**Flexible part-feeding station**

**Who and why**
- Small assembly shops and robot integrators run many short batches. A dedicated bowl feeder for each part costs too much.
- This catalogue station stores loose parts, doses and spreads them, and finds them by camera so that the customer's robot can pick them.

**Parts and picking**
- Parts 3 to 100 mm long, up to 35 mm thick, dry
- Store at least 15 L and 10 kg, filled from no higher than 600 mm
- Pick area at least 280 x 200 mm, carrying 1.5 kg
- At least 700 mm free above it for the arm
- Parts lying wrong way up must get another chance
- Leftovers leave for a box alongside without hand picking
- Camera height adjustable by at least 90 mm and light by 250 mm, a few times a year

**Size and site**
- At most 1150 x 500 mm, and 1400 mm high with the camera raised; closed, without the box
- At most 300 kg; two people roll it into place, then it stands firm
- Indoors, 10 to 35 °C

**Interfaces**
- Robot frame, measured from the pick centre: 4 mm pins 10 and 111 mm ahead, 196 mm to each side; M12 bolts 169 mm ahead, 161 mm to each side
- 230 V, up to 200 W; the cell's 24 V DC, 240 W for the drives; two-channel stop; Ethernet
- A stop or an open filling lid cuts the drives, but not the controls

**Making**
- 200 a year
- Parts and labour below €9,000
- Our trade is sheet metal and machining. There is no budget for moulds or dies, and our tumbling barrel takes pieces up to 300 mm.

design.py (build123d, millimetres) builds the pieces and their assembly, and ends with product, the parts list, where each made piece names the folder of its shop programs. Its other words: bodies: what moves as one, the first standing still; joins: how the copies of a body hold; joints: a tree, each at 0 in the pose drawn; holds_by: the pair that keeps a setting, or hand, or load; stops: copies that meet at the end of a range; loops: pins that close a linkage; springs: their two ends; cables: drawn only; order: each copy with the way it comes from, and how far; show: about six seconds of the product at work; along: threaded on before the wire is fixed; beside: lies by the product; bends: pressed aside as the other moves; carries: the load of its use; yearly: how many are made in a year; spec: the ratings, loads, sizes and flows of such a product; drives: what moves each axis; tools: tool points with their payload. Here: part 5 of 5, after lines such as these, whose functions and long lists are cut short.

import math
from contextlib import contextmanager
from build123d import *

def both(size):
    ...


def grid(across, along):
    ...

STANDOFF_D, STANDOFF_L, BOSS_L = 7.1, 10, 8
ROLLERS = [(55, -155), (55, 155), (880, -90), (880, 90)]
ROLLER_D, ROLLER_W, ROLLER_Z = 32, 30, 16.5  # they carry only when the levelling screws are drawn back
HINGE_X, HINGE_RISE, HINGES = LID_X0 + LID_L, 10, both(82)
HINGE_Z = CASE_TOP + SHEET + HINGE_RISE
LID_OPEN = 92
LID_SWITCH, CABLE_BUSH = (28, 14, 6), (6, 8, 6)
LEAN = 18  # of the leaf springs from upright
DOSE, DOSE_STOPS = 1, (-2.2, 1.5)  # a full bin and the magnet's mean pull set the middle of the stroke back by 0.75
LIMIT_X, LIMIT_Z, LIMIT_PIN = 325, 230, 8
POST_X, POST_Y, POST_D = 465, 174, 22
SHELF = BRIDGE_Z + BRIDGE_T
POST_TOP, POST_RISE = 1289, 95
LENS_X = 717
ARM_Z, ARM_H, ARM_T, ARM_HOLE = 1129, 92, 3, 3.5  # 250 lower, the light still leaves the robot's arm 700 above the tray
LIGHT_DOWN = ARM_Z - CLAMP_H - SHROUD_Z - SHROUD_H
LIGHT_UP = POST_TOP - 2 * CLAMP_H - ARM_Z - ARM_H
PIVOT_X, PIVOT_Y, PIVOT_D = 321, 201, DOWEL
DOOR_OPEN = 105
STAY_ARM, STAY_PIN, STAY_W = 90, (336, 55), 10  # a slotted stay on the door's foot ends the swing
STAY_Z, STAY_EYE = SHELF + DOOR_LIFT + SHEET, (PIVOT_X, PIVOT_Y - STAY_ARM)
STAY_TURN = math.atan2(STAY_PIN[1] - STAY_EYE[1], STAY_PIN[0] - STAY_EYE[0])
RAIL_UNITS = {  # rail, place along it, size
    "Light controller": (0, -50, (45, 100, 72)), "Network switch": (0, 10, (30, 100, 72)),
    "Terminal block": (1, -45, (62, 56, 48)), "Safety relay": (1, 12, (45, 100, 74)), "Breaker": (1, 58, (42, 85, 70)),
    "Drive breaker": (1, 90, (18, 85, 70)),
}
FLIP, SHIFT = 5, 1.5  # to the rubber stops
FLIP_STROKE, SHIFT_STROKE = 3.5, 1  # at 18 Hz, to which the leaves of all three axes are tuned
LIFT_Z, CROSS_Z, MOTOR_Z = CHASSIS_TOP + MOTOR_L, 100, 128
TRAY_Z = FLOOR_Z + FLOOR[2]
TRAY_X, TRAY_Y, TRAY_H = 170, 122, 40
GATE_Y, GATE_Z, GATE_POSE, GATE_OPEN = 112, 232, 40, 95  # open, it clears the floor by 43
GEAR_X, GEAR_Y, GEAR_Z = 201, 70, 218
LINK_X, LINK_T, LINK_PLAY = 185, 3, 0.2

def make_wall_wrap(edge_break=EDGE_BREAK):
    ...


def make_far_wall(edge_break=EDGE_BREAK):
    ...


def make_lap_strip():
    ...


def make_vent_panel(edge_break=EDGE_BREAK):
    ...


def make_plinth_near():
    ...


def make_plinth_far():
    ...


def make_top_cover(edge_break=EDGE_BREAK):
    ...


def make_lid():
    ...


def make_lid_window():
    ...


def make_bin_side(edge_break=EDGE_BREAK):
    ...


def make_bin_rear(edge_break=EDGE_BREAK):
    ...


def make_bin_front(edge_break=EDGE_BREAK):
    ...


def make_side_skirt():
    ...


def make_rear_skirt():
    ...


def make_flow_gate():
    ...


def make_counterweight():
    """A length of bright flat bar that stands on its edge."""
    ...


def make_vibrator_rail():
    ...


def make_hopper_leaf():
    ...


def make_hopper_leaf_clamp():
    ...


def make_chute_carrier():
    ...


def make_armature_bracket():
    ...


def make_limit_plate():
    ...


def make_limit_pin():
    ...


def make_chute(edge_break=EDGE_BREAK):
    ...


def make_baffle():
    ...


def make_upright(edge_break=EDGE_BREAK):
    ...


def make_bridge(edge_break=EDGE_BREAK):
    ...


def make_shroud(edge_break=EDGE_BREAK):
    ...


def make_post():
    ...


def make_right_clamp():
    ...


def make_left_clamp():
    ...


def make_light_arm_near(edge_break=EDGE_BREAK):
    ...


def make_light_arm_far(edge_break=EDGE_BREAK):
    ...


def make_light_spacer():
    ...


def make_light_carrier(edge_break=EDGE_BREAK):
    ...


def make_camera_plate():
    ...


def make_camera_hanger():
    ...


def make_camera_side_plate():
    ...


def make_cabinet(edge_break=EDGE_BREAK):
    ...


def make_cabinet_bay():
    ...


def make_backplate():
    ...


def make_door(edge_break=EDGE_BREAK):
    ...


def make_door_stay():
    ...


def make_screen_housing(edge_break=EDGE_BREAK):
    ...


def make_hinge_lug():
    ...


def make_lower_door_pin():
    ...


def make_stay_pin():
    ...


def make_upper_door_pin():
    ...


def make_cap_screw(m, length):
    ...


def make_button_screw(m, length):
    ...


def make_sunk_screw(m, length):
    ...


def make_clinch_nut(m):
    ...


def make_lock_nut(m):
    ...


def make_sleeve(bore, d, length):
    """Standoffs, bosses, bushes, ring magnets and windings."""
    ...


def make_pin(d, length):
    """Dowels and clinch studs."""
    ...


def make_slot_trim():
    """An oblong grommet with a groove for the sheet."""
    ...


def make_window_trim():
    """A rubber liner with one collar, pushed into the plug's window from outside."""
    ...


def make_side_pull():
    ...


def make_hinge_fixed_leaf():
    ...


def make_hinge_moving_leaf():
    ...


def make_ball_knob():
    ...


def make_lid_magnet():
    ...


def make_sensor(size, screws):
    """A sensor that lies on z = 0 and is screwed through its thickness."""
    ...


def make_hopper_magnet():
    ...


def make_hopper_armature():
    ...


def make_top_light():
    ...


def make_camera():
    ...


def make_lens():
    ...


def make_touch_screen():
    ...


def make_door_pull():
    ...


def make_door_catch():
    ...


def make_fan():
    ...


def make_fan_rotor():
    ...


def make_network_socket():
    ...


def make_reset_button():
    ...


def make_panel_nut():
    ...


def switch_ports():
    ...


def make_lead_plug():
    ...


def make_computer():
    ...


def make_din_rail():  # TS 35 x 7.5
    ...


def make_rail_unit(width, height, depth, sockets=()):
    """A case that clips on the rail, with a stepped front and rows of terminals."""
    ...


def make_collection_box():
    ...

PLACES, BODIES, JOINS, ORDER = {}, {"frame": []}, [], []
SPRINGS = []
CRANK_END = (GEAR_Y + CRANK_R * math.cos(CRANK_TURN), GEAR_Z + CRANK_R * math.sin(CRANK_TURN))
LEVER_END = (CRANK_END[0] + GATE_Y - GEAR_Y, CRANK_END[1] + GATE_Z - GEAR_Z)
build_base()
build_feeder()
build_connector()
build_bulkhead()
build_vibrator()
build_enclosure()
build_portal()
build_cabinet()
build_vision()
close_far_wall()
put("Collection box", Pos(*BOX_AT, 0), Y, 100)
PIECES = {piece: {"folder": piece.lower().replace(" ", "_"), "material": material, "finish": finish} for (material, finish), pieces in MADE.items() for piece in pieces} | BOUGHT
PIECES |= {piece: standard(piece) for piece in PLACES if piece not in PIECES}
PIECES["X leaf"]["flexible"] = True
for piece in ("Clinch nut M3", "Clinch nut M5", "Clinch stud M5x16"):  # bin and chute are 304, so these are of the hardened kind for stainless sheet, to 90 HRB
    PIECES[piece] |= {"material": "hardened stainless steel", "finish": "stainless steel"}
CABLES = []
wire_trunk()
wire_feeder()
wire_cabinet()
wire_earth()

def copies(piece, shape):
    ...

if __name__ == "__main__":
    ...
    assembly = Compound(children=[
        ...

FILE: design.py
        *copies("Hopper magnet", make_hopper_magnet()),  # Hopper magnet
        *copies("Cap screw M6x16", make_cap_screw(6, 16)),  # Cap screw M6x16
        *copies("Hopper leaf", make_hopper_leaf()),  # Hopper leaf
        *copies("Hopper leaf clamp", make_hopper_leaf_clamp()),  # Hopper leaf clamp
        *copies("Cap screw M4x16", make_cap_screw(4, 16)),  # Cap screw M4x16
        *copies("Vibrator rail", make_vibrator_rail()),  # Vibrator rail
        *copies("Limit pin", make_limit_pin()),  # Limit pin
        *copies("Chute carrier", make_chute_carrier()),  # Chute carrier
        *copies("Armature bracket", make_armature_bracket()),  # Armature bracket
        *copies("Hopper armature", make_hopper_armature()),  # Hopper armature
        *copies("Sunk screw M5x12", make_sunk_screw(5, 12)),  # Sunk screw M5x12
        *copies("Limit plate", make_limit_plate()),  # Limit plate
        *copies("Button screw M6x16", make_button_screw(6, 16)),  # Button screw M6x16
        *copies("Counterweight", make_counterweight()),  # Counterweight
        *copies("Chute", make_chute()),  # Chute
        *copies("Plinth near", make_plinth_near()),  # Plinth near
        *copies("Plinth far", make_plinth_far()),  # Plinth far
        *copies("Wall wrap", make_wall_wrap()),  # Wall wrap
        *copies("Side pull", make_side_pull()),  # Side pull
        *copies("Button screw M4x8", make_button_screw(4, 8)),  # Button screw M4x8
        *copies("Lap strip", make_lap_strip()),  # Lap strip
        *copies("Vent panel", make_vent_panel()),  # Vent panel
        *copies("Top cover", make_top_cover()),  # Top cover
        *copies("Slot trim", make_slot_trim()),  # Slot trim
        *copies("Clinch stud M4x10", make_pin(4, 10)),  # Clinch stud M4x10
        *copies("Bin rear", make_bin_rear()),  # Bin rear
        *copies("Bin side", make_bin_side()),  # Bin side
        *copies("Bin front", make_bin_front()),  # Bin front
        *copies("Clinch nut M5", make_clinch_nut(5)),  # Clinch nut M5
        *copies("Side skirt", make_side_skirt()),  # Side skirt
        *copies("Rear skirt", make_rear_skirt()),  # Rear skirt
        *copies("Flow gate", make_flow_gate()),  # Flow gate
        *copies("Button screw M5x8", make_button_screw(5, 8)),  # Button screw M5x8
        *copies("Cable bush", make_sleeve(*CABLE_BUSH)),  # Cable bush
        *copies("Lid switch", make_sensor(LID_SWITCH, grid(both(10), [0]))),  # Lid switch
        *copies("Lock nut M4", make_lock_nut(4)),  # Lock nut M4
        *copies("Lid", make_lid()),  # Lid
        *copies("Lid window", make_lid_window()),  # Lid window
        *copies("Ball knob", make_ball_knob()),  # Ball knob
        *copies("Button screw M6x12", make_button_screw(6, 12)),  # Button screw M6x12
        *copies("Lid magnet", make_lid_magnet()),  # Lid magnet
        *copies("Cap screw M3x8", make_cap_screw(3, 8)),  # Cap screw M3x8
        *copies("Hinge fixed leaf", make_hinge_fixed_leaf()),  # Hinge fixed leaf
        *copies("Hinge moving leaf", make_hinge_moving_leaf()),  # Hinge moving leaf
        *copies("Sunk screw M4x8", make_sunk_screw(4, 8)),  # Sunk screw M4x8
        *copies("Upright", make_upright()),  # Upright
        *copies("Cap screw M8x30", make_cap_screw(8, 30)),  # Cap screw M8x30
        *copies("Bridge", make_bridge()),  # Bridge
        *copies("Lower door pin", make_lower_door_pin()),  # Lower door pin
        *copies("Stay pin", make_stay_pin()),  # Stay pin
        *copies("Left clamp", make_left_clamp()),  # Left clamp
        *copies("Button screw M6x20", make_button_screw(6, 20)),  # Button screw M6x20
        *copies("Cap screw M5x20", make_cap_screw(5, 20)),  # Cap screw M5x20
        *copies("Right clamp", make_right_clamp()),  # Right clamp
        *copies("Post", make_post()),  # Post
        *copies("Sunk screw M8x25", make_sunk_screw(8, 25)),  # Sunk screw M8x25
        *copies("Shroud", make_shroud()),  # Shroud
        *copies("Baffle", make_baffle()),  # Baffle
        *copies("Dowel 4x45", make_pin(4, 45)),  # Dowel 4x45
        *copies("Sunk screw M3x12", make_sunk_screw(3, 12)),  # Sunk screw M3x12
        *copies("Cabinet", make_cabinet()),  # Cabinet
        *copies("Cabinet bay", make_cabinet_bay()),  # Cabinet bay
        *copies("Standoff M4", make_sleeve(4, STANDOFF_D, STANDOFF_L)),  # Standoff M4
        *copies("Fan", make_fan()),  # Fan
        *copies("Fan rotor", make_fan_rotor()),  # Fan rotor
        *copies("Door catch", make_door_catch()),  # Door catch
        *copies("Network socket", make_network_socket()),  # Network socket
        *copies("Reset button", make_reset_button()),  # Reset button
        *copies("Panel nut", make_panel_nut()),  # Panel nut
        *copies("Backplate", make_backplate()),  # Backplate
        *copies("Computer", make_computer()),  # Computer
        *copies("Lead plug", make_lead_plug()),  # Lead plug
        *copies("DIN rail", make_din_rail()),  # DIN rail
        *copies("Button screw M4x6", make_button_screw(4, 6)),  # Button screw M4x6
        *copies("Light controller", make_rail_unit(*RAIL_UNITS["Light controller"][2])),  # Light controller
        *copies("Network switch", make_rail_unit(*RAIL_UNITS["Network switch"][2], switch_ports())),  # Network switch
        *copies("Terminal block", make_rail_unit(*RAIL_UNITS["Terminal block"][2])),  # Terminal block
        *copies("Safety relay", make_rail_unit(*RAIL_UNITS["Safety relay"][2])),  # Safety relay
        *copies("Breaker", make_rail_unit(*RAIL_UNITS["Breaker"][2])),  # Breaker
        *copies("Drive breaker", make_rail_unit(*RAIL_UNITS["Drive breaker"][2])),  # Drive breaker
        *copies("Door", make_door()),  # Door
        *copies("Door stay", make_door_stay()),  # Door stay
        *copies("Lock nut M3", make_lock_nut(3)),  # Lock nut M3
        *copies("Screen housing", make_screen_housing()),  # Screen housing
        *copies("Touch screen", make_touch_screen()),  # Touch screen
        *copies("Door pull", make_door_pull()),  # Door pull
        *copies("Hinge lug", make_hinge_lug()),  # Hinge lug
        *copies("Upper door pin", make_upper_door_pin()),  # Upper door pin
        *copies("Top light", make_top_light()),  # Top light
        *copies("Light carrier", make_light_carrier()),  # Light carrier
        *copies("Light spacer", make_light_spacer()),  # Light spacer
        *copies("Light arm near", make_light_arm_near()),  # Light arm near
        *copies("Clinch nut M6", make_clinch_nut(6)),  # Clinch nut M6

        *copies("Light arm far", make_light_arm_far()),  # Light arm far
        *copies("Button screw M4x25", make_button_screw(4, 25)),  # Button screw M4x25
        *copies("Camera plate", make_camera_plate()),  # Camera plate
        *copies("Camera hanger", make_camera_hanger()),  # Camera hanger
        *copies("Camera", make_camera()),  # Camera
        *copies("Cap screw M3x10", make_cap_screw(3, 10)),  # Cap screw M3x10
        *copies("Lens", make_lens()),  # Lens
        *copies("Camera side plate", make_camera_side_plate()),  # Camera side plate
        *copies("Window trim", make_window_trim()),  # Window trim
        *copies("Cap screw M4x14", make_cap_screw(4, 14)),  # Cap screw M4x14
        *copies("Far wall", make_far_wall()),  # Far wall
        *copies("Collection box", make_collection_box()),  # Collection box
    ])

THROW = [math.cos(math.radians(LEAN)), 0, math.sin(math.radians(LEAN))]
product = {
    "name": "Vision-guided flexible feeding station",
    "yearly": 200,
    "pieces": PIECES,
    "bodies": BODIES,
    "joins": JOINS,
    "joints": [
        {"name": "hopper dosing", "type": "slide", "on": "frame", "moves": "chute", "at": [LIMIT_X, 0, LIMIT_Z], "axis": THROW, "range": list(DOSE_STOPS)},
        {"name": "tray flip", "type": "slide", "on": "frame", "moves": "lift frame", "at": [LENS_X, 0, LIFT_Z], "axis": [0, 0, 1], "range": [-FLIP, FLIP]},
        {"name": "tray shift x", "type": "slide", "on": "lift frame", "moves": "cross frame", "at": [LENS_X, 0, MOTOR_Z], "axis": [1, 0, 0], "range": [-SHIFT, SHIFT]},
        {"name": "tray shift y", "type": "slide", "on": "cross frame", "moves": "tray", "at": [LENS_X, 0, MOTOR_Z], "axis": [0, 1, 0], "range": [-SHIFT, SHIFT]},
        {"name": "gate crank", "type": "hinge", "on": "tray", "moves": "crank", "at": [LENS_X + GEAR_X, GEAR_Y, GEAR_Z], "axis": [1, 0, 0], "range": [-GATE_POSE, GATE_OPEN - GATE_POSE]},
        {"name": "gate link", "type": "hinge", "on": "crank", "moves": "link", "at": [LENS_X + LINK_X, *CRANK_END], "axis": [1, 0, 0]},
        {"name": "purge gate", "type": "hinge", "on": "tray", "moves": "gate", "at": [LENS_X + TRAY_X, GATE_Y, GATE_Z], "axis": [1, 0, 0]},
        {"name": "lid", "type": "hinge", "on": "frame", "moves": "lid", "at": [HINGE_X, HINGES[0], HINGE_Z], "axis": [0, 1, 0], "range": [0, LID_OPEN], "holds_by": ["Hinge fixed leaf-1", "Hinge moving leaf-1"]},
        {"name": "door", "type": "hinge", "on": "frame", "moves": "door", "at": [PIVOT_X, PIVOT_Y, SHELF], "axis": [0, 0, -1], "range": [0, DOOR_OPEN], "holds_by": "hand"},  # free when open; the magnetic catch holds it shut
        {"name": "door stay", "type": "hinge", "on": "door", "moves": "stay", "at": [*STAY_EYE, STAY_Z], "axis": [0, 0, 1]},
        {"name": "camera height", "type": "slide", "on": "frame", "moves": "camera", "at": [POST_X, -POST_Y, SHELF], "axis": [0, 0, 1], "range": [0, POST_RISE], "holds_by": ["Left clamp-1", "Post-1"]},
        {"name": "light height", "type": "slide", "on": "camera", "moves": "light", "at": [POST_X, -POST_Y, ARM_Z], "axis": [0, 0, 1], "range": [-LIGHT_DOWN, LIGHT_UP], "holds_by": ["Right clamp-2", "Post-1"]},  # the lens sees the whole tray down to -250
        *[{"name": f"roller {k}", "type": "hinge", "on": "frame", "moves": f"roller {k}", "at": [x, y, ROLLER_Z], "axis": [0, 1, 0]} for k, (x, y) in enumerate(ROLLERS, 1)],
    ],
    "stops": [
        *[{"joint": "hopper dosing", "at": at, "between": ["Limit pin-1", "Limit plate-1"]} for at in DOSE_STOPS],
        *[{"joint": "tray flip", "at": at, "between": ["Lift frame-1", buffer]} for at, buffer in zip(both(FLIP), ("Buffer-1", "Buffer-5"))],
        *[{"joint": f"tray shift {axis}", "at": at, "between": ["Tray frame-1", "Shift buffer-1"]} for axis in "xy" for at in both(SHIFT)],
        {"joint": "gate crank", "at": -GATE_POSE, "between": ["Gate flap-1", "Tray floor-1"]},
        {"joint": "door", "at": DOOR_OPEN, "between": ["Door stay-1", "Stay pin-1"]},
        {"joint": "camera height", "at": 0, "between": ["Stop washer-5", "Upright-1"]},
        {"joint": "camera height", "at": POST_RISE, "between": ["Stop washer-5", "Bridge-1"]},
        {"joint": "light height", "at": -LIGHT_DOWN, "between": ["Left clamp-2", "Shroud-1"]},
        {"joint": "light height", "at": LIGHT_UP, "between": ["Right clamp-2", "Left clamp-4"]},
    ],
    "loops": [
        {"between": ["link", "gate"], "at": [LENS_X + LINK_X, *LEVER_END], "axis": [1, 0, 0]},
        {"between": ["stay", "frame"], "type": "slot", "at": [*STAY_PIN, STAY_Z + LINK_T / 2], "axis": [0, 0, 1], "along": [math.cos(STAY_TURN), math.sin(STAY_TURN), 0]},
    ],
    "bends": [[skirt, "Chute-1"] for skirt in ("Side skirt-1", "Side skirt-2", "Rear skirt-1")],
    "springs": SPRINGS,
    "drives": [
        {"joint": "hopper dosing", "by": ["Hopper magnet-1", "Hopper armature-1"], "rated": 70, "peak": 105, "speed": 160},  # at the 26 Hz resonance; the magnet only pulls and the leaves return
        {"joint": "tray flip", "by": ["Ring magnet-1", "Voice coil-1"], "rated": 120, "peak": 140, "speed": 400},
        {"joint": "tray shift x", "by": ["Ring magnet-5", "Voice coil-5"], "rated": 30, "peak": 35, "speed": 110},
        {"joint": "tray shift y", "by": ["Ring magnet-6", "Voice coil-6"], "rated": 30, "peak": 35, "speed": 120},
        {"joint": "gate crank", "by": ["Gear motor-1", "Gear shaft-1"], "rated": 0.7, "peak": 1.4, "speed": 180, "brake": True},
    ],
    "tools": [{"on": "Tray floor-1", "at": [LENS_X, 0, TRAY_Z], "payload_kg": 1.5}],
    "carries": [{"on": ["Tray floor-1"], "newtons": 15}, {"on": ["Chute-1"], "newtons": 100}],
    "cables": CABLES,
    "order": ORDER,
    "beside": ["Collection box-1"],
    "show": [
        {"move": {"lid": 80, "gate crank": -GATE_POSE, "light height": -240, "camera height": 80}, "seconds": 1},
        {"move": {"lid": 0, "light height": 0, "camera height": 0}, "seconds": 1},
        *[{"move": {"hopper dosing": way * DOSE}, "seconds": 0.1} for way in (1, -1, 1, -1, 1, -1, 0)],
        *[{"move": {"tray flip": way * FLIP_STROKE}, "seconds": 0.12} for way in (1, -1, 1, -1, 1, -1, 0)],
        *[{"move": {"tray shift x": way * SHIFT_STROKE, "tray flip": way * 2}, "seconds": 0.1} for way in (1, -1, 1, -1, 0)],
        {"light": True, "seconds": 0.5},
        {"move": {"gate crank": GATE_OPEN - GATE_POSE}, "seconds": 0.7},
        *[{"move": {"tray shift y": way * SHIFT_STROKE, "tray flip": way * 2}, "seconds": 0.1} for way in (1, -1, 1, -1, 0)],
        {"move": {"gate crank": 0}, "seconds": 0.4},
    ],
    "spec": {"size": [1020, 445, 1305], "grams": 270000, "volts": 230, "watts": 200},
}
